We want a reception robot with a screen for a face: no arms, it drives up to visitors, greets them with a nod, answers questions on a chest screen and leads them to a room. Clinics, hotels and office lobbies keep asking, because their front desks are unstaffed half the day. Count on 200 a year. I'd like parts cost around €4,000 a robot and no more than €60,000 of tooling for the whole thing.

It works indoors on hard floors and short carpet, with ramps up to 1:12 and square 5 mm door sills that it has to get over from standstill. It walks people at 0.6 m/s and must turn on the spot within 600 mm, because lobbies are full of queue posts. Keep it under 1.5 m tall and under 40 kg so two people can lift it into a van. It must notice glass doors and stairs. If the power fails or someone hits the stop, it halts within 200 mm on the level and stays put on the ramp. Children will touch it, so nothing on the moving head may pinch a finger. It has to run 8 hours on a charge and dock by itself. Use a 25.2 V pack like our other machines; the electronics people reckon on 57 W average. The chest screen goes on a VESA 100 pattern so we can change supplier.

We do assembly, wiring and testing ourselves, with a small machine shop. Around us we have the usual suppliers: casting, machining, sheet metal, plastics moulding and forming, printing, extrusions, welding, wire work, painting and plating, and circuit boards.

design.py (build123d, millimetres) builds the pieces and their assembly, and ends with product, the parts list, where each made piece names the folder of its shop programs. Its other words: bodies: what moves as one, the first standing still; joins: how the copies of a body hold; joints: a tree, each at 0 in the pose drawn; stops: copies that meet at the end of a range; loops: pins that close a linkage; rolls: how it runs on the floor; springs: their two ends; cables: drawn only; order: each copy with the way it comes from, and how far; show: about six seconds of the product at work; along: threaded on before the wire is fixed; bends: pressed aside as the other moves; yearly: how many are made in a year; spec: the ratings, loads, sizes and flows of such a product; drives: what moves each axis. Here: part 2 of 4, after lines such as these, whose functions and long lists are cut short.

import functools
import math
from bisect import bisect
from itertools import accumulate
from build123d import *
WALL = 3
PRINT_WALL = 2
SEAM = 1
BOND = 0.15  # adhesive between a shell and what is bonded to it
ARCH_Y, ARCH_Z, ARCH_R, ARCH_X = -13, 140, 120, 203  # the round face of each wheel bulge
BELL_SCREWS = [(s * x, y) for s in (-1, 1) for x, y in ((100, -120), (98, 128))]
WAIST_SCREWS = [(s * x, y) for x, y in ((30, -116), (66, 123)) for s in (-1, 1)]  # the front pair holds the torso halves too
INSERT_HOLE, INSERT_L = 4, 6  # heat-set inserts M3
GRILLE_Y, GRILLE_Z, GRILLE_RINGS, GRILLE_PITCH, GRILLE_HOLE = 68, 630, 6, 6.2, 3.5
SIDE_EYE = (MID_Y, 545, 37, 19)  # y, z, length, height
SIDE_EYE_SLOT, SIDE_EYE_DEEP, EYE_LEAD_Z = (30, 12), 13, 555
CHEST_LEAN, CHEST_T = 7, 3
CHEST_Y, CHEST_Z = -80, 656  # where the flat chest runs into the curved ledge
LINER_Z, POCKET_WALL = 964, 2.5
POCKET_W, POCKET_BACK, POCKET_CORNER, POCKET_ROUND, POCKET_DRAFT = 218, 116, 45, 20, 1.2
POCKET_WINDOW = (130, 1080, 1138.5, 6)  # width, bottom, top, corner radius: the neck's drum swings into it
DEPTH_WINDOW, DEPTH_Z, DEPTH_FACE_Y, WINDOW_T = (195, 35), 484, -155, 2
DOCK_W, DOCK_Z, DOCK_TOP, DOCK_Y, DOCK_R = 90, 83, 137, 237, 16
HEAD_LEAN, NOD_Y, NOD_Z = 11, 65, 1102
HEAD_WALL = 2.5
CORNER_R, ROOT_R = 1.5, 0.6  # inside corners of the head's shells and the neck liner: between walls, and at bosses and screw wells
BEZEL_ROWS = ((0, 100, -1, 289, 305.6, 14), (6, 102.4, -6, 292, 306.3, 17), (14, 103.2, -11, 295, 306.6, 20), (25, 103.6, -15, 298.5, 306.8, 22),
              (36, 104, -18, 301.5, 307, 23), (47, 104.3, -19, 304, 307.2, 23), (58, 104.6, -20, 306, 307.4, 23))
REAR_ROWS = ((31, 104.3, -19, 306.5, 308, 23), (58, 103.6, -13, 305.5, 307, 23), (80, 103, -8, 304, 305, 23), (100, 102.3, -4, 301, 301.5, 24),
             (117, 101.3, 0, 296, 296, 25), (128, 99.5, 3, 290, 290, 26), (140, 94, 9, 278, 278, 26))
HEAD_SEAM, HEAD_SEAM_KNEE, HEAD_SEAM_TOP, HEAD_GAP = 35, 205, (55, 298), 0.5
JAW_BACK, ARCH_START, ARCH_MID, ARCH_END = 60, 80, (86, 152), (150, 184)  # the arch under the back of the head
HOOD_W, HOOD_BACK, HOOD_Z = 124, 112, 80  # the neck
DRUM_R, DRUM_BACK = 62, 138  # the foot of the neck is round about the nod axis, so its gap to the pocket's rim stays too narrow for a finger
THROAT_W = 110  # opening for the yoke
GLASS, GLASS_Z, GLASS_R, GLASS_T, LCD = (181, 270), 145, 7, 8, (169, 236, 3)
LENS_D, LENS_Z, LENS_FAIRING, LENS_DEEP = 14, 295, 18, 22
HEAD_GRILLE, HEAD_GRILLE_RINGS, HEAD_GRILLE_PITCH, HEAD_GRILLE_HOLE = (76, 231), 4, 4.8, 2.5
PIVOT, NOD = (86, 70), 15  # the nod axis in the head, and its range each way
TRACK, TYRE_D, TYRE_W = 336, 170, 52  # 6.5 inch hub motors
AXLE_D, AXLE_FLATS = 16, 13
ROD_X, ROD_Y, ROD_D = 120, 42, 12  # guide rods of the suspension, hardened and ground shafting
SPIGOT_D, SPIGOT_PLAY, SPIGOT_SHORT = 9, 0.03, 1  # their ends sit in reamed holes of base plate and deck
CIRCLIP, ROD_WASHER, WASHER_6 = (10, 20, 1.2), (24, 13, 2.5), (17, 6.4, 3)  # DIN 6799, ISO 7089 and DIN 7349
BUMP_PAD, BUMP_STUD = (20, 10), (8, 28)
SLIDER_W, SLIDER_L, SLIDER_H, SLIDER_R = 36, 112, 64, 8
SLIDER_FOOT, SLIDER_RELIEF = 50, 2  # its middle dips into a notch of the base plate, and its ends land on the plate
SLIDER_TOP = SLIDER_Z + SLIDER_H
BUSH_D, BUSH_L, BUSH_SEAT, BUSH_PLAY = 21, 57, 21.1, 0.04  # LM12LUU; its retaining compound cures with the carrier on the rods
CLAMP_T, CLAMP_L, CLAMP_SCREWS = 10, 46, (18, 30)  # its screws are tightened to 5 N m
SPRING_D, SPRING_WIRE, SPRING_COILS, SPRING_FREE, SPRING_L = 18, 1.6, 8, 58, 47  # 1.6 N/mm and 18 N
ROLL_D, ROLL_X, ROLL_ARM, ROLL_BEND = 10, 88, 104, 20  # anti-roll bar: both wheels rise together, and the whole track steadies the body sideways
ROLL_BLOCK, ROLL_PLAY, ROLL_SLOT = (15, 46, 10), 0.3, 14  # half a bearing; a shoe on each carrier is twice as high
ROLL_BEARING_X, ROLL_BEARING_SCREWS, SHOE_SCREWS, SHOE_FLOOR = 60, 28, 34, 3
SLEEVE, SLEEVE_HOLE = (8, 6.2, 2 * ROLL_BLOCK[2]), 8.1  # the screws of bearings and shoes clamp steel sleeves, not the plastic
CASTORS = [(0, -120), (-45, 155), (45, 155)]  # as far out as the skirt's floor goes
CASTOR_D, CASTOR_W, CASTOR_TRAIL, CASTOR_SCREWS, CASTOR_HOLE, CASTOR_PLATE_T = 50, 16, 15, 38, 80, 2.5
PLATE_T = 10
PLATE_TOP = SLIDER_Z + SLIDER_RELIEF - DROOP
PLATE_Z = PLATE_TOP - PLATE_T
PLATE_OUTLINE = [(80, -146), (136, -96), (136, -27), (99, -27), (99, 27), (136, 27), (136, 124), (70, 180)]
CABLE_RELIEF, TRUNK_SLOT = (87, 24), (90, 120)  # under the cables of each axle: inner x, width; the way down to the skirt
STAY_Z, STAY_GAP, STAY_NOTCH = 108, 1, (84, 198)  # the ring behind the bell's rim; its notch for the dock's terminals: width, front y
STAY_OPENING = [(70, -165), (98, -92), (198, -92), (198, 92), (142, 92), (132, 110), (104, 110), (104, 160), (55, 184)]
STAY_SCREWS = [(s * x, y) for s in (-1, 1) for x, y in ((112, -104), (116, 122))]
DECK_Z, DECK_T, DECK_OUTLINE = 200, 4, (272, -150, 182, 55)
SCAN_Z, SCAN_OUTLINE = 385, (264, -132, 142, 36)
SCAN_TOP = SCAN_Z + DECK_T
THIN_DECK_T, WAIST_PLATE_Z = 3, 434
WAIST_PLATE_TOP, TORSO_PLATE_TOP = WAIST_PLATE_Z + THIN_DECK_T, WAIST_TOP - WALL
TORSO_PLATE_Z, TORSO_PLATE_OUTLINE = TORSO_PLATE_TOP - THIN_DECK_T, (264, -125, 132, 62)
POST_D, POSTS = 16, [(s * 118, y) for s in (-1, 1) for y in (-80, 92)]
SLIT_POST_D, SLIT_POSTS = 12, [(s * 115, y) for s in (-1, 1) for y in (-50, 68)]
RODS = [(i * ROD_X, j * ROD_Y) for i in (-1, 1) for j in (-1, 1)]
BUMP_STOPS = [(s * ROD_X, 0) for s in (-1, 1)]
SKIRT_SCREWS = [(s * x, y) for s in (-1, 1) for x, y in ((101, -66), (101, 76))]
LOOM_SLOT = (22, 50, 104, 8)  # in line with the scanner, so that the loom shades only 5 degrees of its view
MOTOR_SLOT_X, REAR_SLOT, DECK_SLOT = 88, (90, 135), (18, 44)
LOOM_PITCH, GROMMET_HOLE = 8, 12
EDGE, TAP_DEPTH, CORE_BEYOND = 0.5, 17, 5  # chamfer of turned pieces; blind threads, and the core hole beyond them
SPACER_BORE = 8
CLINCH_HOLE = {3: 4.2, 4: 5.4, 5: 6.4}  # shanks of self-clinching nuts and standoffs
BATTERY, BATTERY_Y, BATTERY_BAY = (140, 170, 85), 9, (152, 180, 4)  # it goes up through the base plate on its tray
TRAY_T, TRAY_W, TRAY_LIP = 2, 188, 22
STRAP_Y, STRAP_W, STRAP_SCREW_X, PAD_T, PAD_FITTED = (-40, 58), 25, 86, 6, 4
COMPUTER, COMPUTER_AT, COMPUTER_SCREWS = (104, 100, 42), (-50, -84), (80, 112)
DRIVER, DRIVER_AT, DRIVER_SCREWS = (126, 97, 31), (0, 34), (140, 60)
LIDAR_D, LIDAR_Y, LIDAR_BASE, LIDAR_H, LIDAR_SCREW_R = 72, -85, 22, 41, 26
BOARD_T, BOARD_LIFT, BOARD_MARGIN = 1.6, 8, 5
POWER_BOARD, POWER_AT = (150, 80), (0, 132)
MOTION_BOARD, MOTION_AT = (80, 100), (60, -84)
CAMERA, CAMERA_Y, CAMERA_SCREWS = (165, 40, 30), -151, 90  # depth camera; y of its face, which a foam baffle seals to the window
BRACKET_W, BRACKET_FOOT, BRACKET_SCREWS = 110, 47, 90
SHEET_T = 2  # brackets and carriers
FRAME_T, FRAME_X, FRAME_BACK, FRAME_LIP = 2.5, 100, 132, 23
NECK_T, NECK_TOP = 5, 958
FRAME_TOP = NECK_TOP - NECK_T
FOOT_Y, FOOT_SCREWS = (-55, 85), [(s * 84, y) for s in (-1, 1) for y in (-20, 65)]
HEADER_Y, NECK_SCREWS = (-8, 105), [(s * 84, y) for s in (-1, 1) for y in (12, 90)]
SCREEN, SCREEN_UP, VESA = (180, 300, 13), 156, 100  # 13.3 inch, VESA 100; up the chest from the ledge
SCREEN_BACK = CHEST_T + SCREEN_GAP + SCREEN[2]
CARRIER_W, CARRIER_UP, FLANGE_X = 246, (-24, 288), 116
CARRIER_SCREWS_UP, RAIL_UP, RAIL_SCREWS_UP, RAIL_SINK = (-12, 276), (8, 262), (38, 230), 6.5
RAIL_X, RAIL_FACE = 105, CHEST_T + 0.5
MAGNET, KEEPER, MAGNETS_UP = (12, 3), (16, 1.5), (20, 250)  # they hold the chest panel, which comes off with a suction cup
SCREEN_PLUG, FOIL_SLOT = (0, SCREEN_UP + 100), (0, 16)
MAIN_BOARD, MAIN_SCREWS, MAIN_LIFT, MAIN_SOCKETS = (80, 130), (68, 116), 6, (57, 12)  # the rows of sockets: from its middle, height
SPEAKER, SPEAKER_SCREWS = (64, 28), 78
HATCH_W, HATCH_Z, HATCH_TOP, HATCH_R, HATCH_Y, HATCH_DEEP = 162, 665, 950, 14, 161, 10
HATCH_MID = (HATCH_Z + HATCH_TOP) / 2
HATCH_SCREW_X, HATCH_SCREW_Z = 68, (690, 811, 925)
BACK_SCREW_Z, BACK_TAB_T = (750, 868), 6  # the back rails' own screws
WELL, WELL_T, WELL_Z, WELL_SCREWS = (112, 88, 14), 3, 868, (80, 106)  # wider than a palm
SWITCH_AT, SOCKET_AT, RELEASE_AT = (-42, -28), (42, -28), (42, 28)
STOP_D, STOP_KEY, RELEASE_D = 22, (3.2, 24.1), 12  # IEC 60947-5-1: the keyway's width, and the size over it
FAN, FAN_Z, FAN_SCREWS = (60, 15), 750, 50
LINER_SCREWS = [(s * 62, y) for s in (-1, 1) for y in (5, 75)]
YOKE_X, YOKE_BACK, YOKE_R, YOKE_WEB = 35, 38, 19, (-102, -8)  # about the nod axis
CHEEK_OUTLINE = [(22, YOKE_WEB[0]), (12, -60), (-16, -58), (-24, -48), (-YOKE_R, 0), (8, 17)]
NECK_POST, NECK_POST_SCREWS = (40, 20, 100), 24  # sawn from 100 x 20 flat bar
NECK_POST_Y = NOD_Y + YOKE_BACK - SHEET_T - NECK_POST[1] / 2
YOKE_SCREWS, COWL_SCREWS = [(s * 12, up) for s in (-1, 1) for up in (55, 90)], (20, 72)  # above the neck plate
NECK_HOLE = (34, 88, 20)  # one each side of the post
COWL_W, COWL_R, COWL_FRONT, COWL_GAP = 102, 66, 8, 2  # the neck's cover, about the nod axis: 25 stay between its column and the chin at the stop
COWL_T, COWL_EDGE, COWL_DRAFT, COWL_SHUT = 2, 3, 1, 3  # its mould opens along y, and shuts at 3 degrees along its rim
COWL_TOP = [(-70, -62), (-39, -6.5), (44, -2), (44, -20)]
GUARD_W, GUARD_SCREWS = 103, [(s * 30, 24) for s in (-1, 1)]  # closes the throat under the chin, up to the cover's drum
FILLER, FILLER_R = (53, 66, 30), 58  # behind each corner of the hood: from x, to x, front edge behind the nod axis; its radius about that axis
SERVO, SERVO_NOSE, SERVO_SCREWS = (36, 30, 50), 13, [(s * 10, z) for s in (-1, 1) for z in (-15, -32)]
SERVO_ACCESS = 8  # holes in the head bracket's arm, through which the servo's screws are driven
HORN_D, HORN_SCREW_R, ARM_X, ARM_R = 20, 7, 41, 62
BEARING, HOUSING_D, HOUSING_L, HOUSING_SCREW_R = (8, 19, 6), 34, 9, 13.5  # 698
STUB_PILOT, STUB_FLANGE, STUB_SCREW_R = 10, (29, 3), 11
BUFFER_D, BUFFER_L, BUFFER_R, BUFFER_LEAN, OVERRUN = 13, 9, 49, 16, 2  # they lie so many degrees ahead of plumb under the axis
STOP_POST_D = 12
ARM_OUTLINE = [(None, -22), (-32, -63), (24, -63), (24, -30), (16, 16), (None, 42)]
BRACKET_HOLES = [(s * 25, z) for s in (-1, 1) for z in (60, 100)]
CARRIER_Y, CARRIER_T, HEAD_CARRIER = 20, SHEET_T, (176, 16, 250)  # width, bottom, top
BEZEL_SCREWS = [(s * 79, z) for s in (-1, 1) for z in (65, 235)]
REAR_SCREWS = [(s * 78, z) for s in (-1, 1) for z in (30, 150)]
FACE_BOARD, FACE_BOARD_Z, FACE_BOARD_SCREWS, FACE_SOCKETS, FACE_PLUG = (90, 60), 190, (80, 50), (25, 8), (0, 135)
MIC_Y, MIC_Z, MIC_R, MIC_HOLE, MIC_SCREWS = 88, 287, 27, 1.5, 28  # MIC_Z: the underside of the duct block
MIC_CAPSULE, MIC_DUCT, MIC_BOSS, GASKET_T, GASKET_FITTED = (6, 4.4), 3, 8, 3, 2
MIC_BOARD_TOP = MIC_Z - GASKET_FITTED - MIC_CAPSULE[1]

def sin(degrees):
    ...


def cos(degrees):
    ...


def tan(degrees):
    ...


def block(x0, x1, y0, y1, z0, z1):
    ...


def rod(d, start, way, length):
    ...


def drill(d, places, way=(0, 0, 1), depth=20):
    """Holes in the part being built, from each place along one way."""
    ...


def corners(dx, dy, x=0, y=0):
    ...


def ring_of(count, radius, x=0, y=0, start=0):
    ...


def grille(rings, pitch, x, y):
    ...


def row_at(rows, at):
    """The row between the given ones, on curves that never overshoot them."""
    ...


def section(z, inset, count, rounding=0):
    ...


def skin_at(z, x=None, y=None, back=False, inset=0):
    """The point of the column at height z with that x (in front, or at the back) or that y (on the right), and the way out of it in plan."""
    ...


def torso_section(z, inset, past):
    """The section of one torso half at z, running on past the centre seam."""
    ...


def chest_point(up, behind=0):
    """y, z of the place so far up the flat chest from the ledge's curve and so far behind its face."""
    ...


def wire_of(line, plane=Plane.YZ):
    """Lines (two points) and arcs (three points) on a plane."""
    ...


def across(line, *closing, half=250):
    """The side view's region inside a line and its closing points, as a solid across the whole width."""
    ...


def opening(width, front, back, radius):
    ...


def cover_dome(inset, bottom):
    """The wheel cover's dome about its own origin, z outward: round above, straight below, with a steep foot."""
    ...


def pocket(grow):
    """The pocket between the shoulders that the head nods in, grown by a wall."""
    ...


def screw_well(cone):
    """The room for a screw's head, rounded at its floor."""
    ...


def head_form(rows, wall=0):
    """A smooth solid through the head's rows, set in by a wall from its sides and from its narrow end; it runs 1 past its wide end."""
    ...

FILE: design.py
def before_seam(shift=0):
    """All that lies in front of the seam between bezel and rear shell."""
    (top_y, top_z), y = HEAD_SEAM_TOP, HEAD_SEAM + shift
    r = ((top_y - HEAD_SEAM) ** 2 + (top_z - HEAD_SEAM_KNEE) ** 2) / (2 * (top_y - HEAD_SEAM))
    arc = [(y + r - math.sqrt(r * r - dz * dz), HEAD_SEAM_KNEE + dz) for dz in (0, (top_z - HEAD_SEAM_KNEE) / 2, top_z - HEAD_SEAM_KNEE)]
    return across([[(y, -80), arc[0]], arc, [arc[2], (arc[2][0], 380)]], (-60, 380), (-60, -80))


def head_cone(d0, d1, x, z, y0, y1):
    return Solid.make_cone(d0 / 2, d1 / 2, abs(y1 - y0), Plane((x, y0, z), z_dir=(0, y1 - y0, 0)))


def face_tray(grow, depth):
    with BuildPart() as tray:
        with BuildSketch(Plane.XZ.offset(1)):
            with Locations((0, GLASS_Z)):
                RectangleRounded(GLASS[0] + 1 + 2 * grow, GLASS[1] + 1 + 2 * grow, GLASS_R + 0.5 + grow)
        extrude(amount=-depth - 1, taper=1)
        fillet(tray.faces().sort_by(Axis.Y)[-1].edges(), CORNER_R + grow)
    return tray.part


@functools.cache
def bezel_solids():
    """The bezel's outside, with all that is sunk into it from the front, and the room behind it."""
    floor = GLASS_T + HEAD_WALL
    with BuildPart() as outside:
        add(head_form(BEZEL_ROWS))
        add(face_tray(0, GLASS_T), mode=Mode.SUBTRACT)
        with BuildSketch(Plane.XZ.offset(-GLASS_T)):  # window behind the display
            with Locations((0, GLASS_Z)):
                RectangleRounded(GLASS[0] - 46, GLASS[1] - 30, 10)
        extrude(amount=-HEAD_WALL, mode=Mode.SUBTRACT)
        drill(LENS_D + 0.2, [(0, HEAD_WALL + 1, LENS_Z)], (0, -1, 0), 6)
    with BuildPart() as room:
        add(head_form(BEZEL_ROWS, HEAD_WALL))
        add(face_tray(2, floor), mode=Mode.SUBTRACT)
        fillet(room.faces().sort_by(Axis.Y)[0].edges(), CORNER_R)
        add([head_cone(9, 8.4, x, z, floor - 1, CARRIER_Y) for x, z in BEZEL_SCREWS], mode=Mode.SUBTRACT)
        fillet(room.edges(Select.NEW).group_by(Axis.Y)[0], ROOT_R)
        add([rod(INSERT_HOLE, (x, floor, z), (0, 1, 0), CARRIER_Y - floor + 1) for x, z in BEZEL_SCREWS])
    return outside.part, room.part


def make_head_bezel():
    outside, room = bezel_solids()
    with BuildPart() as bezel:
        add(outside)
        add(room, mode=Mode.SUBTRACT)
        add(before_seam(), mode=Mode.INTERSECT)
    return bezel.part


def behind_jaw(wall):
    """What the arch takes from the back of the head, less the neck; grown by a wall."""
    start = (JAW_BACK, ARCH_START)
    arch = wire_of([[start, (JAW_BACK + 8, 122), ARCH_MID], [ARCH_MID, (112, 170), ARCH_END]])
    curve = Edge.make_spline([arch @ (k / 6) for k in range(7)], tangents=[(0, 0, 1), arch % 1])
    line = [(curve @ (k / 6)) + (curve % (k / 6)).cross(Vector(-1, 0, 0)) * wall - Vector(150, 0, 0) for k in range(7)]
    closing = [line[-1], Vector(-150, 170, line[-1].Z), Vector(-150, 170, -60), Vector(-150, line[0].Y, -60), line[0]]
    side = Wire([Edge.make_spline(line, tangents=[(0, 0, 1), arch % 1]), *(Edge.make_line(a, b) for a, b in zip(closing, closing[1:]))])
    with BuildSketch(Plane.YZ) as profile:
        with Locations(PIVOT):
            Circle(DRUM_R - wall)
        Rectangle(DRUM_BACK - wall, 230, align=Align.MIN, mode=Mode.INTERSECT)
        Rectangle(DRUM_BACK - wall, PIVOT[1], align=Align.MIN)
        Rectangle(HOOD_BACK - wall, 250, align=Align.MIN)
        knee, hollow = profile.vertices().filter_by(lambda v: PIVOT[1] < v.Y < 200).sort_by(Axis.Y)
        fillet(knee, 10 - wall)
        fillet(profile.vertices().sort_by_distance(hollow)[0], 6 + wall)
    with BuildPart() as neck:
        with BuildSketch(Plane.XZ.offset(-DRUM_BACK - 1)):
            with Locations((0, (HOOD_Z - 30 + 230) / 2)):
                Rectangle(HOOD_W - 2 * wall - 2 * (DRUM_BACK + 1 - HOOD_BACK) * tan(3), 230 - (HOOD_Z - 30) - 2 * wall)
        extrude(amount=DRUM_BACK - 40, taper=-3)
        extrude(profile.sketch, amount=HOOD_W, both=True, mode=Mode.INTERSECT)
        fillet(neck.edges().filter_by(lambda e: min((e @ 0).Y, (e @ 1).Y) > HOOD_BACK - 5 and abs((e @ 0.5).X) > 1), 8 - wall)
        fillet(neck.faces().sort_by(Axis.Z)[0].edges().sort_by(Axis.Y)[1:], CORNER_R + HEAD_WALL - wall)
    with BuildPart() as taken:
        extrude(Face(side), amount=300, dir=(1, 0, 0))
        add(neck.part, mode=Mode.SUBTRACT)
        fillet(taken.edges(Select.NEW), CORNER_R + wall)
    return taken.part


def throat():
    with BuildPart() as way_in:
        with BuildSketch(Plane.XZ.offset(-DRUM_BACK - 1)):
            with Locations((0, HOOD_Z)):
                RectangleRounded(THROAT_W, 150, 12, align=(Align.CENTER, Align.MAX))
        extrude(amount=DRUM_BACK - HEAD_SEAM + 1, taper=1.5)
    return way_in.part


@functools.cache
def rear_solids():
    """The rear shell's outside, the room inside it, and the ends of its screw bosses, which reach past the seam."""
    seat = CARRIER_Y + CARRIER_T
    bosses = [head_cone(12, 14, x, z, seat, seat + 80) for x, z in REAR_SCREWS]
    with BuildPart() as outside:
        add(head_form(REAR_ROWS))
        add(behind_jaw(0), mode=Mode.SUBTRACT)
    with BuildPart() as room:
        add(head_form(REAR_ROWS, HEAD_WALL))
        add(behind_jaw(HEAD_WALL), mode=Mode.SUBTRACT)
        fillet(room.edges(Select.NEW) + room.faces().sort_by(Axis.Y)[-1].edges(), CORNER_R)
        add(bosses, mode=Mode.SUBTRACT)
        fillet(room.edges(Select.NEW).filter_by(lambda e: min((e @ 0).Y, (e @ 1).Y) > HEAD_SEAM), ROOT_R)
    wells = [screw_well(head_cone(7.4, 9.4, x, z, seat + HEAD_WALL, seat + 80)) + rod(3.4, (x, seat, z), (0, 1, 0), 5) for x, z in REAR_SCREWS]
    return outside.part, room.part, [boss & before_seam(HEAD_GAP) for boss in bosses], wells


def make_head_rear_shell():
    outside, room, bosses, wells = rear_solids()
    with BuildPart() as shell:
        add(outside)
        add(room, mode=Mode.SUBTRACT)
        add(before_seam(HEAD_GAP), mode=Mode.SUBTRACT)
        add(bosses)
        add([*wells, throat()], mode=Mode.SUBTRACT)
        drill(HEAD_GRILLE_HOLE, [(-110, y, z) for y, z in grille(HEAD_GRILLE_RINGS, HEAD_GRILLE_PITCH, *HEAD_GRILLE)], (1, 0, 0), 220)
        drill(MIC_HOLE, [(x, y, MIC_Z) for x, y in MIC_PORTS], depth=30)
    return shell.part


MIC_PORTS, MIC_HOLES = ring_of(6, MIC_R, 0, MIC_Y), corners(MIC_SCREWS, MIC_SCREWS, 0, MIC_Y)


def make_microphone_duct():
    """Bonded under the top of the rear shell: a passage of its own from each port to its capsule."""
    with BuildPart() as duct:
        add(Pos(0, MIC_Y, MIC_Z) * tube(2 * MIC_R + 12, 26, 25))
        add(head_form(REAR_ROWS, HEAD_WALL + BOND), mode=Mode.INTERSECT)
        add([rod(MIC_BOSS, (x, y, MIC_Z), (0, 0, -1), MIC_Z - MIC_BOARD_TOP) for x, y in MIC_HOLES])
        drill(INSERT_HOLE, [(x, y, MIC_BOARD_TOP) for x, y in MIC_HOLES], depth=INSERT_L + 1.5)
        drill(MIC_DUCT, [(x, y, MIC_Z) for x, y in MIC_PORTS], depth=30)
    return duct.part


def make_microphone_gasket():
    with BuildPart() as gasket:
        with BuildSketch():
            Circle(MIC_R + 6)
        extrude(amount=GASKET_T)
        drill(MIC_DUCT, ring_of(6, MIC_R))
        drill(MIC_BOSS + 0.2, corners(MIC_SCREWS, MIC_SCREWS))
    return gasket.part


# ================================================================ Frame and running gear

def flange(plane, a, b, t, length, way=1):
    """A right-angle bend of inside radius t and a straight length after it, on the edge a to b of a sheet that lies on the plane, left of that edge."""
    start, along = plane.from_local_coords(a), plane.from_local_coords(b) - plane.from_local_coords(a)
    out, up = along.normalized().cross(plane.z_dir), plane.z_dir * way
    base = start + plane.z_dir * (t if way < 0 else 0)
    point = lambda o, u: base + out * o + up * u
    arc = lambda r: Edge.make_three_point_arc(*(point(r * sin(k), 2 * t - r * cos(k)) for k in (0, 45, 90)))
    ends = [point(2 * t, 2 * t), point(2 * t, 2 * t + length), point(t, 2 * t + length), point(t, 2 * t)]
    lines = [Edge.make_line(p, q) for p, q in zip(ends, ends[1:])]
    return Solid.extrude(Face(Wire([arc(2 * t), *lines, arc(t), Edge.make_line(point(0, t), point(0, 0))])), along)


def slots(places, width, length):
    with BuildSketch() as sketch:
        with Locations(*places):
            RectangleRounded(width, length, min(width, length, 24) / 2 - 1)
    return sketch.sketch


def loom_slot():
    return opening(*LOOM_SLOT)


def board_holes(size, x=0, y=0):
    return corners(size[0] - 2 * BOARD_MARGIN, size[1] - 2 * BOARD_MARGIN, x, y)


CASTOR_HOLES = [p for x, y in CASTORS for p in corners(CASTOR_SCREWS, CASTOR_SCREWS, x, y)]
STRAP_HOLES = [(s * STRAP_SCREW_X, y) for y in STRAP_Y for s in (-1, 1)]
UNIT_HOLES = corners(*COMPUTER_SCREWS, *COMPUTER_AT) + corners(*DRIVER_SCREWS, *DRIVER_AT)
BOARD_HOLES = board_holes(POWER_BOARD, *POWER_AT) + board_holes(MOTION_BOARD, *MOTION_AT)
LIDAR_HOLES = ring_of(3, LIDAR_SCREW_R, 0, LIDAR_Y, -90)
DECK_SLOTS = [(s * x, y) for x, y in ((MOTOR_SLOT_X, 4), REAR_SLOT) for s in (-1, 1)]
ROLL_BEARINGS = [(s * ROLL_BEARING_X, -ROLL_ARM) for s in (-1, 1)]
ROLL_HOLES = [(x, y + s * ROLL_BEARING_SCREWS / 2) for x, y in ROLL_BEARINGS for s in (-1, 1)]
SHOE_HOLES = [(0, s * SHOE_SCREWS / 2) for s in (-1, 1)]
BRACKET_Y = CAMERA_Y + CAMERA[1]
BRACKET_FEET = [(s * BRACKET_SCREWS / 2, BRACKET_Y + BRACKET_FOOT - 6) for s in (-1, 1)]


def both_halves(right):
    return [*right, *((-x, y) for x, y in right[::-1])]


def make_base_plate():
    with BuildPart() as plate:
        with BuildSketch() as shape:
            Polygon(*both_halves(PLATE_OUTLINE), align=None)
            with Locations(*((s * (CABLE_RELIEF[0] + 10), 0) for s in (-1, 1))):
                Rectangle(20, CABLE_RELIEF[1], mode=Mode.SUBTRACT)
            fillet(shape.vertices(), 5)
            with Locations((0, BATTERY_Y)):
                RectangleRounded(*BATTERY_BAY, mode=Mode.SUBTRACT)
            add(slots([TRUNK_SLOT], *DECK_SLOT), mode=Mode.SUBTRACT)
        extrude(amount=PLATE_T)
        drill(6.6, POSTS)
        drill(SPIGOT_D, RODS)
        drill(6, ROLL_HOLES + STAY_SCREWS)
        drill(5, CASTOR_HOLES)
        drill(4, SKIRT_SCREWS + STRAP_HOLES)
    return plate.part


def make_rim_stay():
    """Stands just inside the rim of bell and wheel covers, and takes a kick into the base plate."""
    inset, top = WALL + STAY_GAP, STAY_Z + THIN_DECK_T
    with BuildPart() as stay:
        extrude(Pos(0, 0, -top) * Face(section(top, inset, 44)), amount=THIN_DECK_T, dir=(0, 0, 1))
        add(block(STAY_GAP - ARCH_X, ARCH_X - STAY_GAP, -300, 300, 0, THIN_DECK_T), mode=Mode.INTERSECT)
        add([sideways(s, ARCH_X, ARCH_Y, ARCH_Z - STAY_Z) * cover_dome(inset, ARCH_R) & block(-300, 300, -300, 300, 0, THIN_DECK_T) for s in (-1, 1)])
        with BuildSketch() as inside:
            Polygon(*both_halves(STAY_OPENING), align=None)
            fillet(inside.vertices(), 6)
            add(opening(*STAY_NOTCH, DOCK_Y, 4))
        extrude(amount=THIN_DECK_T, mode=Mode.SUBTRACT)
        drill(6.6, STAY_SCREWS)
    return stay.part


def make_wheel_carrier():
    with BuildPart() as carrier:
        with BuildSketch():
            RectangleRounded(SLIDER_W, SLIDER_L, SLIDER_R)
        extrude(amount=SLIDER_H)
        Box(SLIDER_W, AXLE_D + 0.2, AXLE_FLATS - 0.5, align=(Align.CENTER, Align.CENTER, Align.MIN), mode=Mode.SUBTRACT)
        with Locations(*((0, s * (SLIDER_FOOT + SLIDER_L) / 2) for s in (-1, 1))):
            Box(SLIDER_W, SLIDER_L, SLIDER_RELIEF, align=(Align.CENTER, Align.CENTER, Align.MIN), mode=Mode.SUBTRACT)
        with Locations((0, -ROD_Y, SLIDER_H), (0, ROD_Y, SLIDER_H)):
            CounterSinkHole(BUSH_SEAT / 2, BUSH_SEAT / 2 + 0.4, SLIDER_H, 90)
        with Locations(*(Plane((x, y, 0), z_dir=(0, 0, -1)) for x, y in corners(*CLAMP_SCREWS)), *((x, y, SLIDER_H) for x, y in SHOE_HOLES)):
            CounterSinkHole(3, 3.3, TAP_DEPTH, 90)
            Hole(2.5, TAP_DEPTH + CORE_BEYOND)
    return carrier.part


ROLL_END = ROD_X + ROLL_BLOCK[0] / 2 - SHOE_FLOOR - ROLL_PLAY


def make_anti_roll_bar():
    """It turns about x; its arms point back, and their ends outward."""
    with BuildPart() as bar:
        with BuildLine():
            FilletPolyline(*both_halves([(ROLL_X, 0), (ROLL_X, ROLL_ARM), (ROLL_END, ROLL_ARM)][::-1]), radius=ROLL_BEND)
        with BuildSketch(Plane((ROLL_END, ROLL_ARM, 0), z_dir=(-1, 0, 0))):
            Circle(ROLL_D / 2)
        sweep()
        chamfer(bar.faces().filter_by(GeomType.PLANE).edges(), EDGE)
    return bar.part


def make_bar_bearing():
    """One half; z = 0 is the face that meets the other."""
    with BuildPart() as half:
        Box(*ROLL_BLOCK, align=(Align.CENTER, Align.CENTER, Align.MIN))
        with BuildSketch(Plane.YZ):
            Circle((ROLL_D + ROLL_PLAY) / 2)
        extrude(amount=ROLL_BLOCK[0], both=True, mode=Mode.SUBTRACT)
        drill(SLEEVE_HOLE, [(0, s * ROLL_BEARING_SCREWS / 2) for s in (-1, 1)])
    return half.part


def make_bar_shoe():
    """An end of the bar slides in its pocket, whose floor keeps the bar in the middle; the bump stop lands on its top."""
    width, length, half = ROLL_BLOCK
    with BuildPart() as shoe:
        Box(width, length, 2 * half)
        with BuildSketch(Plane.YZ.offset(-width / 2)):
            SlotOverall(ROLL_SLOT, ROLL_D + ROLL_PLAY)
        extrude(amount=width - SHOE_FLOOR, mode=Mode.SUBTRACT)
        drill(SLEEVE_HOLE, [(x, y, -half) for x, y in SHOE_HOLES], depth=2 * half)
    return shoe.part


def make_axle_clamp():
    with BuildPart() as clamp:
        with BuildSketch():
            RectangleRounded(SLIDER_W, CLAMP_L, 4)
        extrude(amount=CLAMP_T)
        drill(6.6, corners(*CLAMP_SCREWS))
    return clamp.part


def turned(profile):
    """A round piece from its half section: radius, z."""
    with BuildPart() as piece:
        with BuildSketch(Plane.XZ):
            Polygon(*profile, align=None)
        revolve(axis=Axis.Z)
    return piece.part


def tapped_ends(length, thread, depth, start=0):
    """Both ends of the round part being built are drilled and tapped."""
    core = thread - {5: 0.8, 6: 1}[thread]
    with Locations(Plane((0, 0, start), z_dir=(0, 0, -1)), Plane.XY.offset(length)):
        CounterSinkHole(thread / 2, thread / 2 + 0.3, depth, 90)
        Hole(core / 2, depth + CORE_BEYOND)


ROD_L, SPIGOTS = DECK_Z - PLATE_TOP, (PLATE_T - SPIGOT_SHORT, DECK_T - SPIGOT_SHORT)
POST_L, SLIT_POST_L, WAIST_SPACER_L = SCAN_Z - PLATE_TOP, WAIST_PLATE_Z - SCAN_TOP, TORSO_PLATE_Z - WAIST_PLATE_TOP
SPRING_Z = SLIDER_TOP + ROD_WASHER[2]
CIRCLIP_Z = SPRING_Z + SPRING_L + ROD_WASHER[2]
GROOVE_TOP, GROOVE_W = CIRCLIP_Z + CIRCLIP[2] - PLATE_TOP, CIRCLIP[2] + 0.05


def make_guide_rod():
    """z = 0 is the shoulder that stands on the base plate; a clip under the deck keeps the spring on."""
    r, spigot, groove, low, high = ROD_D / 2, (SPIGOT_D - SPIGOT_PLAY) / 2, CIRCLIP[0] / 2, -SPIGOTS[0], ROD_L + SPIGOTS[1]
    with BuildPart() as guide:
        add(turned([(0, low), (spigot - EDGE, low), (spigot, low + EDGE), (spigot, 0), (r - 0.3, 0), (r, 0.3),
                    (r, GROOVE_TOP - GROOVE_W), (groove, GROOVE_TOP - GROOVE_W), (groove, GROOVE_TOP), (r, GROOVE_TOP),
                    (r, ROD_L - 0.3), (r - 0.3, ROD_L), (spigot, ROD_L), (spigot, high - EDGE), (spigot - EDGE, high), (0, high)]))
        tapped_ends(high, 6, TAP_DEPTH, low)
    return guide.part


def post(d, length):
    with BuildPart() as bar:
        Cylinder(d / 2, length, align=(Align.CENTER, Align.CENTER, Align.MIN))
        chamfer(bar.edges().filter_by(GeomType.CIRCLE), EDGE)
        tapped_ends(length, 6, TAP_DEPTH)
    return bar.part


def make_main_post():
    return post(POST_D, POST_L)


def make_slit_post():
    with BuildPart() as bar:
        add(post(SLIT_POST_D, SLIT_POST_L))
        drill(5, [(0, 0)], depth=SLIT_POST_L + 2)
    return bar.part


def tube(outside, inside, length):
    with BuildPart() as piece:
        with BuildSketch():
            Circle(outside / 2)
            Circle(inside / 2, mode=Mode.SUBTRACT)
        extrude(amount=length)
    return piece.part


def make_waist_spacer():
    with BuildPart() as spacer:
        add(tube(POST_D, SPACER_BORE, WAIST_SPACER_L))
        chamfer(spacer.edges().filter_by(GeomType.CIRCLE).filter_by(lambda e: e.radius > 5), EDGE)
    return spacer.part


def make_wheel_spring():
    return tube(SPRING_D, SPRING_D - 2 * SPRING_WIRE, SPRING_L)


def make_battery_tray():
    half, lip = BATTERY[1] / 2 + 1 - TRAY_T, BATTERY[0] / 2 - 10
    with BuildPart() as tray:
        with BuildSketch():
            RectangleRounded(TRAY_W, 2 * half, 5)
        extrude(amount=TRAY_T)
        for s in (-1, 1):
            add(flange(Plane.XY, (-s * lip, -s * half), (s * lip, -s * half), TRAY_T, TRAY_LIP))
        drill(4.5, [(x, y - BATTERY_Y) for x, y in STRAP_HOLES])
        extrude(slots([(-32, 0), (32, 0)], 44, 130), amount=TRAY_T, mode=Mode.SUBTRACT)
    return tray.part


def make_battery_strap():
    t, half, top = TRAY_T, BATTERY[0] / 2 + 2 - TRAY_T, BATTERY[2] + PAD_FITTED
    with BuildPart() as strap:
        with BuildSketch(Plane.XY.offset(top)):
            Rectangle(2 * half, STRAP_W)
        extrude(amount=t)
        for s in (-1, 1):
            add(flange(Plane.XY.offset(top), (s * half, -s * STRAP_W / 2), (s * half, s * STRAP_W / 2), t, top - 3 * t, -1))
            leg = Plane((s * (half + t), 0, 0), x_dir=(0, s, 0), z_dir=(s, 0, 0))
            add(flange(leg, (-STRAP_W / 2, 2 * t), (STRAP_W / 2, 2 * t), t, TRAY_W / 2 - half - 3 * t))
        drill(4.5, [(-STRAP_SCREW_X, 0), (STRAP_SCREW_X, 0)])
    return strap.part


def make_battery_pad():
    with BuildPart() as pad:
        with BuildSketch():
            RectangleRounded(BATTERY[0] - 14, STRAP_W - 2, 3)
        extrude(amount=PAD_T)
    return pad.part


def make_electronics_deck():
    with BuildPart() as deck:
        extrude(opening(*DECK_OUTLINE), amount=DECK_T)
        extrude(slots(DECK_SLOTS, *DECK_SLOT), amount=DECK_T, mode=Mode.SUBTRACT)
        drill(POST_D + 1, POSTS)
        drill(SPIGOT_D, RODS)
        drill(BUMP_STUD[0] + 0.5, BUMP_STOPS)
        drill(4, UNIT_HOLES)
        drill(CLINCH_HOLE[3], BOARD_HOLES)
    return deck.part


def make_scanner_deck():
    with BuildPart() as deck:
        extrude(opening(*SCAN_OUTLINE), amount=DECK_T)
        extrude(loom_slot() + slots([(0, 5)], 150, 70), amount=DECK_T, mode=Mode.SUBTRACT)
        drill(6.6, POSTS + SLIT_POSTS)
        drill(3.4, LIDAR_HOLES)
        drill(4, BELL_SCREWS)
    return deck.part


def make_waist_plate():
    with BuildPart() as plate:
        extrude(Pos(0, 0, -WAIST_PLATE_TOP) * Face(section(WAIST_PLATE_TOP, WALL + 1.5, 24)), amount=THIN_DECK_T, dir=(0, 0, 1))
        extrude(loom_slot(), amount=THIN_DECK_T, mode=Mode.SUBTRACT)
        drill(6.6, SLIT_POSTS)
        drill(CLINCH_HOLE[4], BRACKET_FEET)
    return plate.part


def make_camera_bracket():
    t, rise = SHEET_T, DEPTH_Z - WAIST_PLATE_TOP
    with BuildPart() as bracket:
        with BuildSketch() as foot:
            with Locations((0, 2 * t)):
                Rectangle(BRACKET_W, BRACKET_FOOT, align=(Align.CENTER, Align.MIN))
            fillet(foot.vertices().group_by(Axis.Y)[-1], 4)
        extrude(amount=t)
        add(flange(Plane.XY, (-BRACKET_W / 2, 2 * t), (BRACKET_W / 2, 2 * t), t, rise + 10))
        drill(4.5, [(x, y - BRACKET_Y) for x, y in BRACKET_FEET])
        drill(3.4, [(s * CAMERA_SCREWS / 2, -1, rise) for s in (-1, 1)], (0, 1, 0), 4)
        drill(14, [(0, -1, rise)], (0, 1, 0), 4)
    return bracket.part


def make_torso_plate():
    with BuildPart() as plate:
        extrude(opening(*TORSO_PLATE_OUTLINE), amount=THIN_DECK_T)
        extrude(loom_slot() + slots([(0, -20)], 110, 120), amount=THIN_DECK_T, mode=Mode.SUBTRACT)
        drill(6.6, SLIT_POSTS)
        drill(CLINCH_HOLE[4], WAIST_SCREWS)
        drill(CLINCH_HOLE[5], FOOT_SCREWS)
    return plate.part


CHEST = Plane((0, CHEST_Y, CHEST_Z), x_dir=(1, 0, 0), z_dir=(0, -cos(CHEST_LEAN), sin(CHEST_LEAN)))  # y up the chest, z out of it
FLANGE_FACE = SCREEN_BACK + SHEET_T
KEEPER_BACK = CHEST_T + KEEPER[1]

@functools.cache
def make_left_side_frame():
    t = FRAME_T
    web = Plane.YZ.offset(FRAME_X - t)
    low, high, back = TORSO_PLATE_TOP + 2 * t, FRAME_TOP - 2 * t, FRAME_BACK - 2 * t
    front = [chest_point(up, FLANGE_FACE + 2 * t) for up in CARRIER_UP]
    with BuildPart() as frame:
        with BuildSketch(web):
            Polygon((FOOT_Y[0], low), (FOOT_Y[1], low), (back, low + 70), (back, high), (front[1][0] + 2, high), front[1], front[0], align=None)
            with BuildSketch(web, mode=Mode.PRIVATE) as windows:
                for z0, z1 in ((700, 795), (820, 915)):
                    edge = lambda z: front[0][0] + (z - front[0][1]) * tan(CHEST_LEAN) + 26
                    Polygon((edge(z0), z0), (back - 26, z0), (back - 26, z1), (edge(z1), z1), align=None)
                fillet(windows.vertices(), 15)
            add(windows.sketch_local, mode=Mode.SUBTRACT)
        extrude(amount=t)
        add(flange(web, (FOOT_Y[0], low), (FOOT_Y[1], low), t, FRAME_LIP, -1))
        add(flange(web, (HEADER_Y[1], high), (HEADER_Y[0], high), t, FRAME_LIP, -1))
        add(flange(web, (back, HATCH_Z + 5), (back, high - 8), t, FRAME_X - 2 * t - HATCH_SCREW_X + 9, -1))
        add(flange(web, front[1], front[0], t, CARRIER_W / 2 - FRAME_X - t + 1))
        drill(5.5, [(x, y, TORSO_PLATE_TOP - 1) for x, y in FOOT_SCREWS if x > 0], depth=5)
        drill(CLINCH_HOLE[4], [(x, y, FRAME_TOP - 4) for x, y in NECK_SCREWS if x > 0], depth=5)
        drill(CLINCH_HOLE[4], [(HATCH_SCREW_X, FRAME_BACK - 4, z) for z in HATCH_SCREW_Z + BACK_SCREW_Z], (0, 1, 0), 5)
        drill(CLINCH_HOLE[4], [tuple(CHEST.from_local_coords((FLANGE_X, up, 1 - FLANGE_FACE))) for up in CARRIER_SCREWS_UP + RAIL_SCREWS_UP], -CHEST.z_dir, 5)
        drill(CLINCH_HOLE[4], [(FRAME_X - 4, GRILLE_Y, GRILLE_Z + s * SPEAKER_SCREWS / 2) for s in (-1, 1)], (1, 0, 0), 5)
        drill(14, [(FRAME_X - 4, GRILLE_Y, GRILLE_Z)], (1, 0, 0), 5)
        drill(GROMMET_HOLE, [(FRAME_X - 4, SIDE_EYE[0], EYE_LEAD_Z)], (1, 0, 0), 5)
    return frame.part


def make_right_side_frame():
    return mirror(make_left_side_frame(), Plane.YZ)


def flange_holes(ups):
    return [(s * FLANGE_X, up) for s in (-1, 1) for up in ups]


def make_screen_carrier():
    with BuildPart() as carrier:
        extrude(opening(CARRIER_W, *CARRIER_UP, 6), amount=SHEET_T)
        extrude(slots([SCREEN_PLUG], 160, 40) + slots([FOIL_SLOT], 160, 50), amount=SHEET_T, mode=Mode.SUBTRACT)
        drill(4.5, flange_holes(CARRIER_SCREWS_UP + RAIL_SCREWS_UP) + corners(VESA, VESA, 0, SCREEN_UP))
        drill(CLINCH_HOLE[3], corners(*MAIN_SCREWS, 0, SCREEN_UP))
    return carrier.part


@functools.cache
def make_left_front_rail():
    """An angle with solid ends that is bonded inside the front edge of a torso half; drawn on the chest's plane."""
    def bar(start, end, wall=0):
        inner, depths, sections = RAIL_X - bool(wall), (RAIL_FACE - bool(wall), SCREEN_BACK - wall), []
        for up in (start + (end - start) * k / 5 for k in range(6)):
            outer = [(skin_at(z, y=y, inset=WALL + BOND + wall)[0].X, up, -behind) for behind in depths for y, z in [chest_point(up, behind)]]
            sections.append(Wire.make_polygon([(inner, up, -depths[0]), *outer, (inner, up, -depths[1])]))
        return Solid.make_loft(sections, ruled=True)

    with BuildPart() as rail:
        add(bar(*RAIL_UP))
        add(bar(RAIL_SCREWS_UP[0] + 8, RAIL_SCREWS_UP[1] - 8, PRINT_WALL), mode=Mode.SUBTRACT)
        with Locations(*((FLANGE_X, up, -RAIL_FACE) for up in RAIL_SCREWS_UP)):
            CounterBoreHole(2.25, 4.2, RAIL_SINK)
        with Locations(*((FLANGE_X, up, -RAIL_FACE) for up in MAGNETS_UP)):  # the keeper's recess locates the chest panel
            CounterBoreHole(MAGNET[0] / 2 + 0.1, KEEPER[0] / 2 + 0.3, KEEPER_BACK - RAIL_FACE + 0.3, KEEPER_BACK + MAGNET[1] - RAIL_FACE)
    return rail.part


def make_right_front_rail():
    return mirror(make_left_front_rail(), Plane.YZ)


@functools.cache
def make_left_back_rail():
    """An angle that is bonded inside a torso half beside the hatch, which sits on its three bosses."""
    edge, sections = HATCH_W / 2 + 3, []
    for z in (HATCH_SCREW_Z[0] - 12, HATCH_MID, HATCH_SCREW_Z[-1] + 12):
        wall = [p for p in torso_section(z, WALL + BOND, 6).positions([k / 400 for k in range(280, 400)]) if edge <= p.X <= FRAME_X]
        glued, web = [wall[0], wall[len(wall) // 2], wall[-1]], wall[-1].X
        under = [p - Vector(0, PRINT_WALL + 0.5, 0) for p in (wall[-3], *glued[1::-1])]
        sections.append(Wire.make_polygon([*glued, (web, FRAME_BACK, z), (under[0].X, FRAME_BACK, z), *under]))
    with BuildPart() as rail:
        add(Solid.make_loft(sections, ruled=True))
        add([block(HATCH_SCREW_X, edge + 2, FRAME_BACK, HATCH_Y - HATCH_DEEP - 4, z - 5, z + 5) for z in HATCH_SCREW_Z])
        add([rod(12, (HATCH_SCREW_X, FRAME_BACK, z), (0, 1, 0), HATCH_Y - WALL - FRAME_BACK) for z in HATCH_SCREW_Z])
        add([block(HATCH_SCREW_X - 6, edge + 2, FRAME_BACK, FRAME_BACK + BACK_TAB_T, z - 10, z + 10) for z in BACK_SCREW_Z])
        drill(4.5, [(HATCH_SCREW_X, FRAME_BACK - 1, z) for z in HATCH_SCREW_Z + BACK_SCREW_Z], (0, 1, 0), 40)
    return rail.part


def make_right_back_rail():
    return mirror(make_left_back_rail(), Plane.YZ)


HATCH = Plane((0, HATCH_Y, HATCH_MID), x_dir=(-1, 0, 0), z_dir=(0, 1, 0))  # y up, z out of the back
HATCH_HOLES = [(s * HATCH_SCREW_X, z - HATCH_MID) for s in (-1, 1) for z in HATCH_SCREW_Z]
WELL_UP, FAN_UP = WELL_Z - HATCH_MID, FAN_Z - HATCH_MID
HATCH_VENTS = [(0, FAN_UP + 8 * k, 6 + 2 * math.sqrt(24 ** 2 - (8 * k) ** 2) if abs(k) < 3 else 26) for k in range(-3, 4)]  # x, y, length; 4 wide


def hatch_pan(inset, deep):
    with BuildPart() as pan:
        with BuildSketch(Plane.XY.offset(-deep)):
            grow = (deep - HATCH_DEEP) * tan(4) - inset
            RectangleRounded(HATCH_W + 2 * grow, HATCH_TOP - HATCH_Z + 2 * grow, HATCH_R + grow)
        extrude(amount=deep - inset, taper=4)
        fillet(pan.faces().sort_by(Axis.Z)[-1].edges(), 6 - inset)
    return pan.part


def make_hatch():
    with BuildPart() as hatch:
        add(hatch_pan(0, HATCH_DEEP))
        add(hatch_pan(WALL, HATCH_DEEP), mode=Mode.SUBTRACT)
        with BuildSketch():
            with Locations((0, WELL_UP)):
                RectangleRounded(*WELL[:2], 10)
            for x, y, length in HATCH_VENTS:
                with Locations((x, y)):
                    SlotOverall(round(length), 4)
        extrude(amount=-WALL, mode=Mode.SUBTRACT)
        drill(4.5, [(x, y, -5) for x, y in HATCH_HOLES])
        drill(3.4, [(x, y, -5) for x, y in corners(FAN_SCREWS, FAN_SCREWS, 0, FAN_UP) + corners(*WELL_SCREWS, 0, WELL_UP)])
    return hatch.part


def make_switch_well():
    """Sinks the main switch, the brake release and the charge socket into the back; the stop button's head stands 7 proud of it."""
    w, h, deep = WELL
    with BuildPart() as well:
        with BuildSketch():
            RectangleRounded(w + 4, h + 4, 12)
        extrude(amount=-deep - WELL_T)
        with BuildSketch():
            with Locations(*corners(WELL_SCREWS[0], WELL_SCREWS[1] - 6)):
                RectangleRounded(10, 16, 4.9)
        extrude(amount=-10)
        with BuildSketch():
            RectangleRounded(w, h, 10)
        extrude(amount=-deep, mode=Mode.SUBTRACT)
        with BuildSketch(Plane.XY.offset(-deep)):
            Circle((STOP_D + 0.3) / 2)  # IEC 60947-5-1, 22 mm
            Rectangle(STOP_KEY[0], STOP_KEY[1] - (STOP_D + 0.3) / 2, align=(Align.CENTER, Align.MIN))
            with Locations(SWITCH_AT):
                Rectangle(12.9, 19.2)
            with Locations(SOCKET_AT):
                Circle(8.2 / 2)
            with Locations(RELEASE_AT):
                Circle((RELEASE_D + 0.2) / 2)
        extrude(amount=-WELL_T, mode=Mode.SUBTRACT)
        drill(INSERT_HOLE, [(x, y, 0) for x, y in corners(*WELL_SCREWS)], (0, 0, -1), INSERT_L + 2)
    return well.part


NECK_POST_HOLES = [(s * NECK_POST_SCREWS / 2, NECK_POST_Y) for s in (-1, 1)]
NECK_HOLES = [(s * NECK_HOLE[0], NECK_HOLE[1]) for s in (-1, 1)]


def make_neck_plate():
    with BuildPart() as plate:
        extrude(opening(2 * FRAME_X - 6, HEADER_Y[0] - 4, HEADER_Y[1], 6), amount=NECK_T)
        drill(NECK_HOLE[2], NECK_HOLES)
        drill(6.6, NECK_POST_HOLES)
        drill(4.5, NECK_SCREWS)
        drill(4, LINER_SCREWS)
    return plate.part


def make_neck_post():
    """Stands on the neck plate, with the yoke screwed to its back and the cover to its front."""
    with BuildPart() as bar:
        Box(*NECK_POST, align=(Align.CENTER, Align.CENTER, Align.MIN))
        with Locations(*(Plane((x, 0, 0), z_dir=(0, 0, -1)) for x, _ in NECK_POST_HOLES)):
            Hole(3, TAP_DEPTH)
            Hole(2.5, TAP_DEPTH + CORE_BEYOND)
        drill(5, [(x, -NECK_POST[1] / 2, up) for x, up in YOKE_SCREWS], (0, 1, 0), NECK_POST[1])
        drill(3.4, [(0, -NECK_POST[1] / 2, up) for up in COWL_SCREWS], (0, 1, 0), NECK_POST[1])
    return bar.part


# ================================================================ Neck and head

NOD_AXIS = Location((0, NOD_Y, NOD_Z))
HEAD_AXIS = NOD_AXIS * Rot(-HEAD_LEAN, 0, 0)
HEAD = HEAD_AXIS * Pos(0, -PIVOT[0], -PIVOT[1])
CHEEK_X = YOKE_X - SHEET_T
HOUSING_HOLES, STUB_HOLES, HORN_HOLES = ring_of(3, HOUSING_SCREW_R, start=90), ring_of(3, STUB_SCREW_R, start=90), ring_of(4, HORN_SCREW_R, start=45)


BUFFER_AT = (-BUFFER_R * sin(BUFFER_LEAN), -BUFFER_R * cos(BUFFER_LEAN))


def make_neck_yoke():
    """A steel channel about the nod axis, open in front: servo on the +x cheek, idler bearing on the other."""
    t, foot, (low, high) = SHEET_T, NECK_TOP - NOD_Z, YOKE_WEB
    web, half, edge = Plane.XZ.offset(-YOKE_BACK), YOKE_X - 2 * t, YOKE_BACK - 2 * t
    with BuildPart() as yoke:
        with BuildSketch(web):
            with Locations((0, (low + high) / 2)):
                Rectangle(2 * half, high - low)
        extrude(amount=t)
        add([flange(web, (half, low), (half, high), t, 1), flange(web, (-half, high), (-half, low), t, 1)])
        with BuildSketch(Plane.YZ.offset(CHEEK_X), Plane.YZ.offset(-YOKE_X)):
            Polygon((edge, low), (edge, high), (edge - 3, high), *CHEEK_OUTLINE[::-1], align=None)
            Circle(YOKE_R)
        extrude(amount=t)
        drill(5.5, [(x, YOKE_BACK, foot + up) for x, up in YOKE_SCREWS], (0, -1, 0), t)
        drill(8, [(0, YOKE_BACK, foot + COWL_SCREWS[1])], (0, -1, 0), t)
        drill(HORN_D + 2, [(0, 0, 0)], (1, 0, 0), 50)
        drill(3.4, [(0, y, z) for y, z in SERVO_SCREWS], (1, 0, 0), 50)
        drill(BEARING[1] - 2, [(0, 0, 0)], (-1, 0, 0), 50)
        drill(3.4, [(0, y, z) for y, z in HOUSING_HOLES], (-1, 0, 0), 50)
        drill(6.6, [(-50, *BUFFER_AT)], (1, 0, 0), 100)
    return yoke.part


COWL_SEAT = NECK_POST_Y - NECK_POST[1] / 2


def cowl_outline():
    """The cover's rim as seen from the side: it follows the pocket's floor and back."""
    floor, back, (front, _), (_, top) = LINER_Z + POCKET_WALL + SEAM - NOD_Z, POCKET_BACK - SEAM - NOD_Y, COWL_TOP[0], COWL_TOP[-1]
    heel = (back, floor + (back - COWL_FRONT) * tan(COWL_SHUT))
    with BuildSketch(Plane.YZ) as rim:
        Polygon((front, floor), (COWL_FRONT, floor), heel, (back + (top - floor) * tan(POCKET_DRAFT), top - 1), *COWL_TOP[::-1], align=None)
        fillet(rim.vertices().sort_by_distance(heel)[0], POCKET_ROUND - SEAM)
    return rim.sketch


def cowl_body(inset):
    """A drum about the nod axis on a column, both solid and set in by a wall."""
    r, front, foot, half = COWL_R - inset, COWL_FRONT + inset, LINER_Z - NOD_Z, COWL_W / 2 - inset
    knee = (front, -r / cos(COWL_DRAFT) - front * tan(COWL_DRAFT))
    with BuildPart() as body:
        with BuildSketch(Plane.YZ) as profile:
            with BuildLine():
                drum = CenterArc((0, 0), r, 180, 90 - COWL_DRAFT)
                Polyline(drum @ 1, knee, (front, foot), (COWL_R, foot), (COWL_R, 0), drum @ 0)
            make_face()
            fillet(profile.vertices().sort_by_distance(knee)[0], COWL_EDGE + inset)
        extrude(amount=COWL_W, both=True)
        with BuildSketch():
            Polygon(*((s * (half + y * tan(COWL_DRAFT)), y) for s, y in ((-1, -70), (1, -70), (1, 70), (-1, 70))), align=None)
        extrude(amount=foot, mode=Mode.INTERSECT)
        fillet([e for e in body.edges() if abs(e.center().X) > 1 and e.center().Y < front + 1 and e.center().Z < -1], COWL_EDGE - inset)
        extrude(cowl_outline(), amount=COWL_W, both=True, mode=Mode.INTERSECT)
    return body.part


def make_neck_cover():
    """Shuts in stops and servo; it is open only into the head and toward the liner."""
    bosses = [(0, COWL_SEAT - NOD_Y, NECK_TOP + up - NOD_Z) for up in COWL_SCREWS]
    with BuildPart() as cover:
        add(cowl_body(0))
        add(cowl_body(COWL_T), mode=Mode.SUBTRACT)
        with BuildSketch(*(Plane(at, z_dir=(0, -1, 0)) for at in bosses)):
            Circle(INSERT_HOLE)
        extrude(amount=bosses[0][1] - COWL_FRONT - COWL_T, taper=-COWL_DRAFT)
        drill(INSERT_HOLE, bosses, (0, -1, 0), INSERT_L + 0.5)
    return cover.part


def make_chin_guard():
    """Carries the jaw on across the throat; its lip runs round the cover's drum."""
    front, seat = HEAD_SEAM + HEAD_GAP, CARRIER_Y + CARRIER_T
    (_, low, *_), (_, corner, *_) = row_at(REAR_ROWS, front), row_at(REAR_ROWS, JAW_BACK)
    lip = PIVOT[1] - math.sqrt((COWL_R + COWL_GAP) ** 2 - (PIVOT[0] - JAW_BACK) ** 2)
    inner, z = JAW_BACK - HEAD_WALL, GUARD_SCREWS[0][1]
    with BuildPart() as guard:
        with BuildSketch(Plane.YZ) as profile:
            Polygon((front, low), (JAW_BACK, corner), (JAW_BACK, lip), (inner, lip), (inner, corner + PRINT_WALL), (front, low + HEAD_WALL), align=None)
            fillet(profile.vertices().sort_by_distance((JAW_BACK, corner))[0], 2)
        extrude(amount=GUARD_W / 2, both=True)
        with BuildSketch(*(Plane.YZ.offset(x) for x, _ in GUARD_SCREWS)):
            Polygon((seat, z - 3), (front + 1, low + PRINT_WALL), (inner + 1, corner + 1), (inner + 1, lip - 6), (seat + 8, z - 3), align=None)
        extrude(amount=1.5, both=True)
        add([rod(9, (x, seat, z), (0, 1, 0), INSERT_L + 2.5) for x, z in GUARD_SCREWS])
        drill(INSERT_HOLE, [(x, seat, z) for x, z in GUARD_SCREWS], (0, 1, 0), INSERT_L + 1)
    return guard.part


def make_hood_filler():
    """Bonded to the liner's back wall, and hollowed about the nod axis: no gap opens behind the hood's corner as the head looks up."""
    inner, outer, front = FILLER
    top = POCKET_WINDOW[1] - NOD_Z - 5
    with BuildPart() as filler:
        with BuildSketch(Plane.YZ):
            with Locations((front, top)):
                Rectangle(FILLER_R - front, 30, align=(Align.MIN, Align.MAX))
            Circle(FILLER_R, mode=Mode.SUBTRACT)
        extrude(amount=(outer - inner) / 2, both=True)
        add(Pos(0, -NOD_Y, -NOD_Z) * pocket(-BOND), mode=Mode.INTERSECT)
    return filler.part


STOP_POST_L = 2 * CHEEK_X


def make_stop_post():
    """Braces the yoke's cheeks, and carries a buffer outside each."""
    return post(STOP_POST_D, STOP_POST_L)


def make_bearing_housing():
    r, seat, (_, outer, width) = HOUSING_D / 2, BEARING[1] / 2, BEARING
    with BuildPart() as housing:
        add(turned([(seat + 0.3, 0), (r - EDGE, 0), (r, EDGE), (r, HOUSING_L - EDGE), (r - EDGE, HOUSING_L), (seat - 2, HOUSING_L), (seat - 2, width + 0.1),
                    (seat, width + 0.1), (seat, 0.3)]))
        drill(3, HOUSING_HOLES)
    return housing.part


STUB_REACH = ARM_X + SHEET_T - CHEEK_X + 0.1


def make_stub_axle():
    """z = 0 is the face of the flange that bears on the head bracket."""
    (flange_d, flange_t), journal, pilot, end = STUB_FLANGE, BEARING[0] / 2, STUB_PILOT / 2 - 0.02, STUB_REACH + BEARING[2] + 1
    with BuildPart() as stub:
        add(turned([(0, -flange_t), (flange_d / 2 - EDGE, -flange_t), (flange_d / 2, EDGE - flange_t), (flange_d / 2, 0), (pilot, 0), (pilot, STUB_REACH - 0.3),
                    (pilot - 0.3, STUB_REACH), (journal, STUB_REACH), (journal, end - EDGE), (journal - EDGE, end), (0, end)]))
        drill(3.4, [(x, y, -flange_t - 1) for x, y in STUB_HOLES], depth=flange_t + 1)
    return stub.part


def make_head_bracket():
    """A steel fork about the nod axis, square to the face."""
    t, face = SHEET_T, CARRIER_Y + CARRIER_T - PIVOT[0]
    web, half, (low, high) = Plane.XZ.offset(-face - t), ARM_X - t, (ARM_OUTLINE[0][1], ARM_OUTLINE[-1][1])
    with BuildPart() as bracket:
        with BuildSketch(web):
            with Locations((0, (low + high) / 2)):
                Rectangle(2 * half, high - low)
        extrude(amount=t)
        add([flange(web, (half, low), (half, high), t, 12, -1), flange(web, (-half, high), (-half, low), t, 12, -1)])
        with BuildSketch(Plane.YZ.offset(ARM_X), Plane.YZ.offset(-ARM_X - t)) as arm:
            Polygon(*((face + 2 * t + 12 if y is None else y, z) for y, z in ARM_OUTLINE), align=None)
            with BuildSketch(mode=Mode.INTERSECT):  # it swings inside the cover's drum
                Circle(ARM_R)
                Rectangle(2 * ARM_R, ARM_R, align=(Align.CENTER, Align.MIN))
            fillet([v for v in arm.vertices() if v.X > -40], 8)
        extrude(amount=t)
        with BuildSketch(Plane.YZ.offset(ARM_X), Plane.YZ.offset(-ARM_X - t)):  # the buffers run in these slots and stop the head past its range
            with BuildLine():
                swing = CenterArc((0, 0), BUFFER_R, HEAD_LEAN - BUFFER_LEAN - 90 - NOD - OVERRUN + 0.5, 2 * (NOD + OVERRUN - 0.5))
            SlotArc(swing, BUFFER_D + 1)
        extrude(amount=t, mode=Mode.SUBTRACT)
        drill(3.4, [(0, y, z) for y, z in HORN_HOLES], (1, 0, 0), 50)
        drill(SERVO_ACCESS, [Vector(0, y, z).rotate(Axis.X, HEAD_LEAN) for y, z in SERVO_SCREWS], (1, 0, 0), 50)
        drill(STUB_PILOT, [(0, 0, 0)], (-1, 0, 0), 50)
        drill(CLINCH_HOLE[3], [(0, y, z) for y, z in STUB_HOLES], (-1, 0, 0), 50)
        drill(CLINCH_HOLE[4], [(x, face - 1, z - PIVOT[1]) for x, z in BRACKET_HOLES], (0, 1, 0), 4)
    return bracket.part


def make_head_carrier():
    with BuildPart() as carrier:
        with BuildSketch(Plane.XZ.offset(-CARRIER_Y - CARRIER_T)):
            add(opening(*HEAD_CARRIER, 8))
            add(slots([FACE_PLUG], 120, 28) + slots([(-57, 92), (57, 92)], 20, 44), mode=Mode.SUBTRACT)
        extrude(amount=CARRIER_T)
        through = lambda d, places: drill(d, [(x, CARRIER_Y - 1, z) for x, z in places], (0, 1, 0), 4)
        through(4.5, BRACKET_HOLES)
        through(3.4, BEZEL_SCREWS + GUARD_SCREWS)
        through(CLINCH_HOLE[3], REAR_SCREWS + corners(*FACE_BOARD_SCREWS, 0, FACE_BOARD_Z))
    return carrier.part


# ================================================================ Circuit boards

def bare_board(size):
    with BuildPart() as board:
        with BuildSketch():
            RectangleRounded(*size, 3)
        extrude(amount=BOARD_T)
        drill(3.2, board_holes(size))
    return board.part


def make_power_board():
    return bare_board(POWER_BOARD)


def make_motion_board():
    return bare_board(MOTION_BOARD)


# ================================================================ Bought units

LOW = (Align.CENTER, Align.CENTER, Align.MIN)
HIGH = (Align.CENTER, Align.CENTER, Align.MAX)
AXLE_END, AXLE_SHOULDER = ROD_X - SLIDER_W / 2 - 2 - TRACK / 2, ROD_X + SLIDER_W / 2 - TRACK / 2  # from the middle of the tyre


def make_hub_stator():
    with BuildPart() as stator:
        add(turned([(0, AXLE_END), (AXLE_D / 2, AXLE_END), (AXLE_D / 2, AXLE_SHOULDER), (11, AXLE_SHOULDER), (11, -26), (8.5, -26), (8.5, -4), (42, -4), (42, -14), (58, -14),
                    (58, 14), (42, 14), (42, 4), (8.5, 4), (8.5, 20), (0, 20)]))
        add([block(-9, 9, s * AXLE_FLATS / 2 - 2 + 2 * s, s * AXLE_FLATS / 2 + 2 + 2 * s, AXLE_END, AXLE_SHOULDER) for s in (-1, 1)], mode=Mode.SUBTRACT)
    return stator.part


def make_hub_brake():
    """Bolted to the stator: springs press its disc on the rotor's cover until its coil draws it back."""
    return turned([(21, 4), (41, 4), (41, 17.5), (21, 17.5)])


def make_bump_pad():
    return turned([(0, 0), (BUMP_PAD[0] / 2 - 1, 0), (BUMP_PAD[0] / 2, 1), (BUMP_PAD[0] / 2, BUMP_PAD[1]), (0, BUMP_PAD[1])])


def make_bump_stud():
    """The rubber is bonded to the disc at its foot."""
    (d, length), r = BUMP_STUD, BUMP_PAD[0] / 2
    return turned([(0, 0), (r, 0), (r, 2), (d / 2, 2), (d / 2, length + 1), (d / 2 - 1, length + 2), (0, length + 2)])


def make_hub_rotor():
    return turned([(0, 20.2), (8.55, 20.2), (8.55, 8), (20, 8), (20, 19), (58.6, 17), (58.6, -17), (20, -19), (20, -12), (8.55, -12), (8.55, -25.8), (24, -25.8), (28, -23),
                   (66, -21), (66, 21), (40, 24), (0, 25)])


def make_tyre():
    with BuildPart() as tyre:
        add(Pos(0, 0, -TYRE_W / 2) * tube(TYRE_D, 132, TYRE_W))
        fillet(tyre.edges().filter_by(GeomType.CIRCLE).filter_by(lambda e: e.radius > 80), 12)
    return tyre.part


def make_castor_plate():
    with BuildPart() as plate:
        with BuildSketch():
            RectangleRounded(50, 50, 5)
        extrude(amount=-CASTOR_PLATE_T)
        add(rod(30, (0, 0, -6), (0, 0, 1), 6))
        add(rod(8, (0, 0, -10.1), (0, 0, 1), 5))
        add(rod(14, (0, 0, -11.6), (0, 0, 1), 1.5))
        drill(5.5, [(x, y, -5) for x, y in corners(CASTOR_SCREWS, CASTOR_SCREWS)])
    return plate.part


CASTOR_DROP = PLATE_Z - CASTOR_D / 2
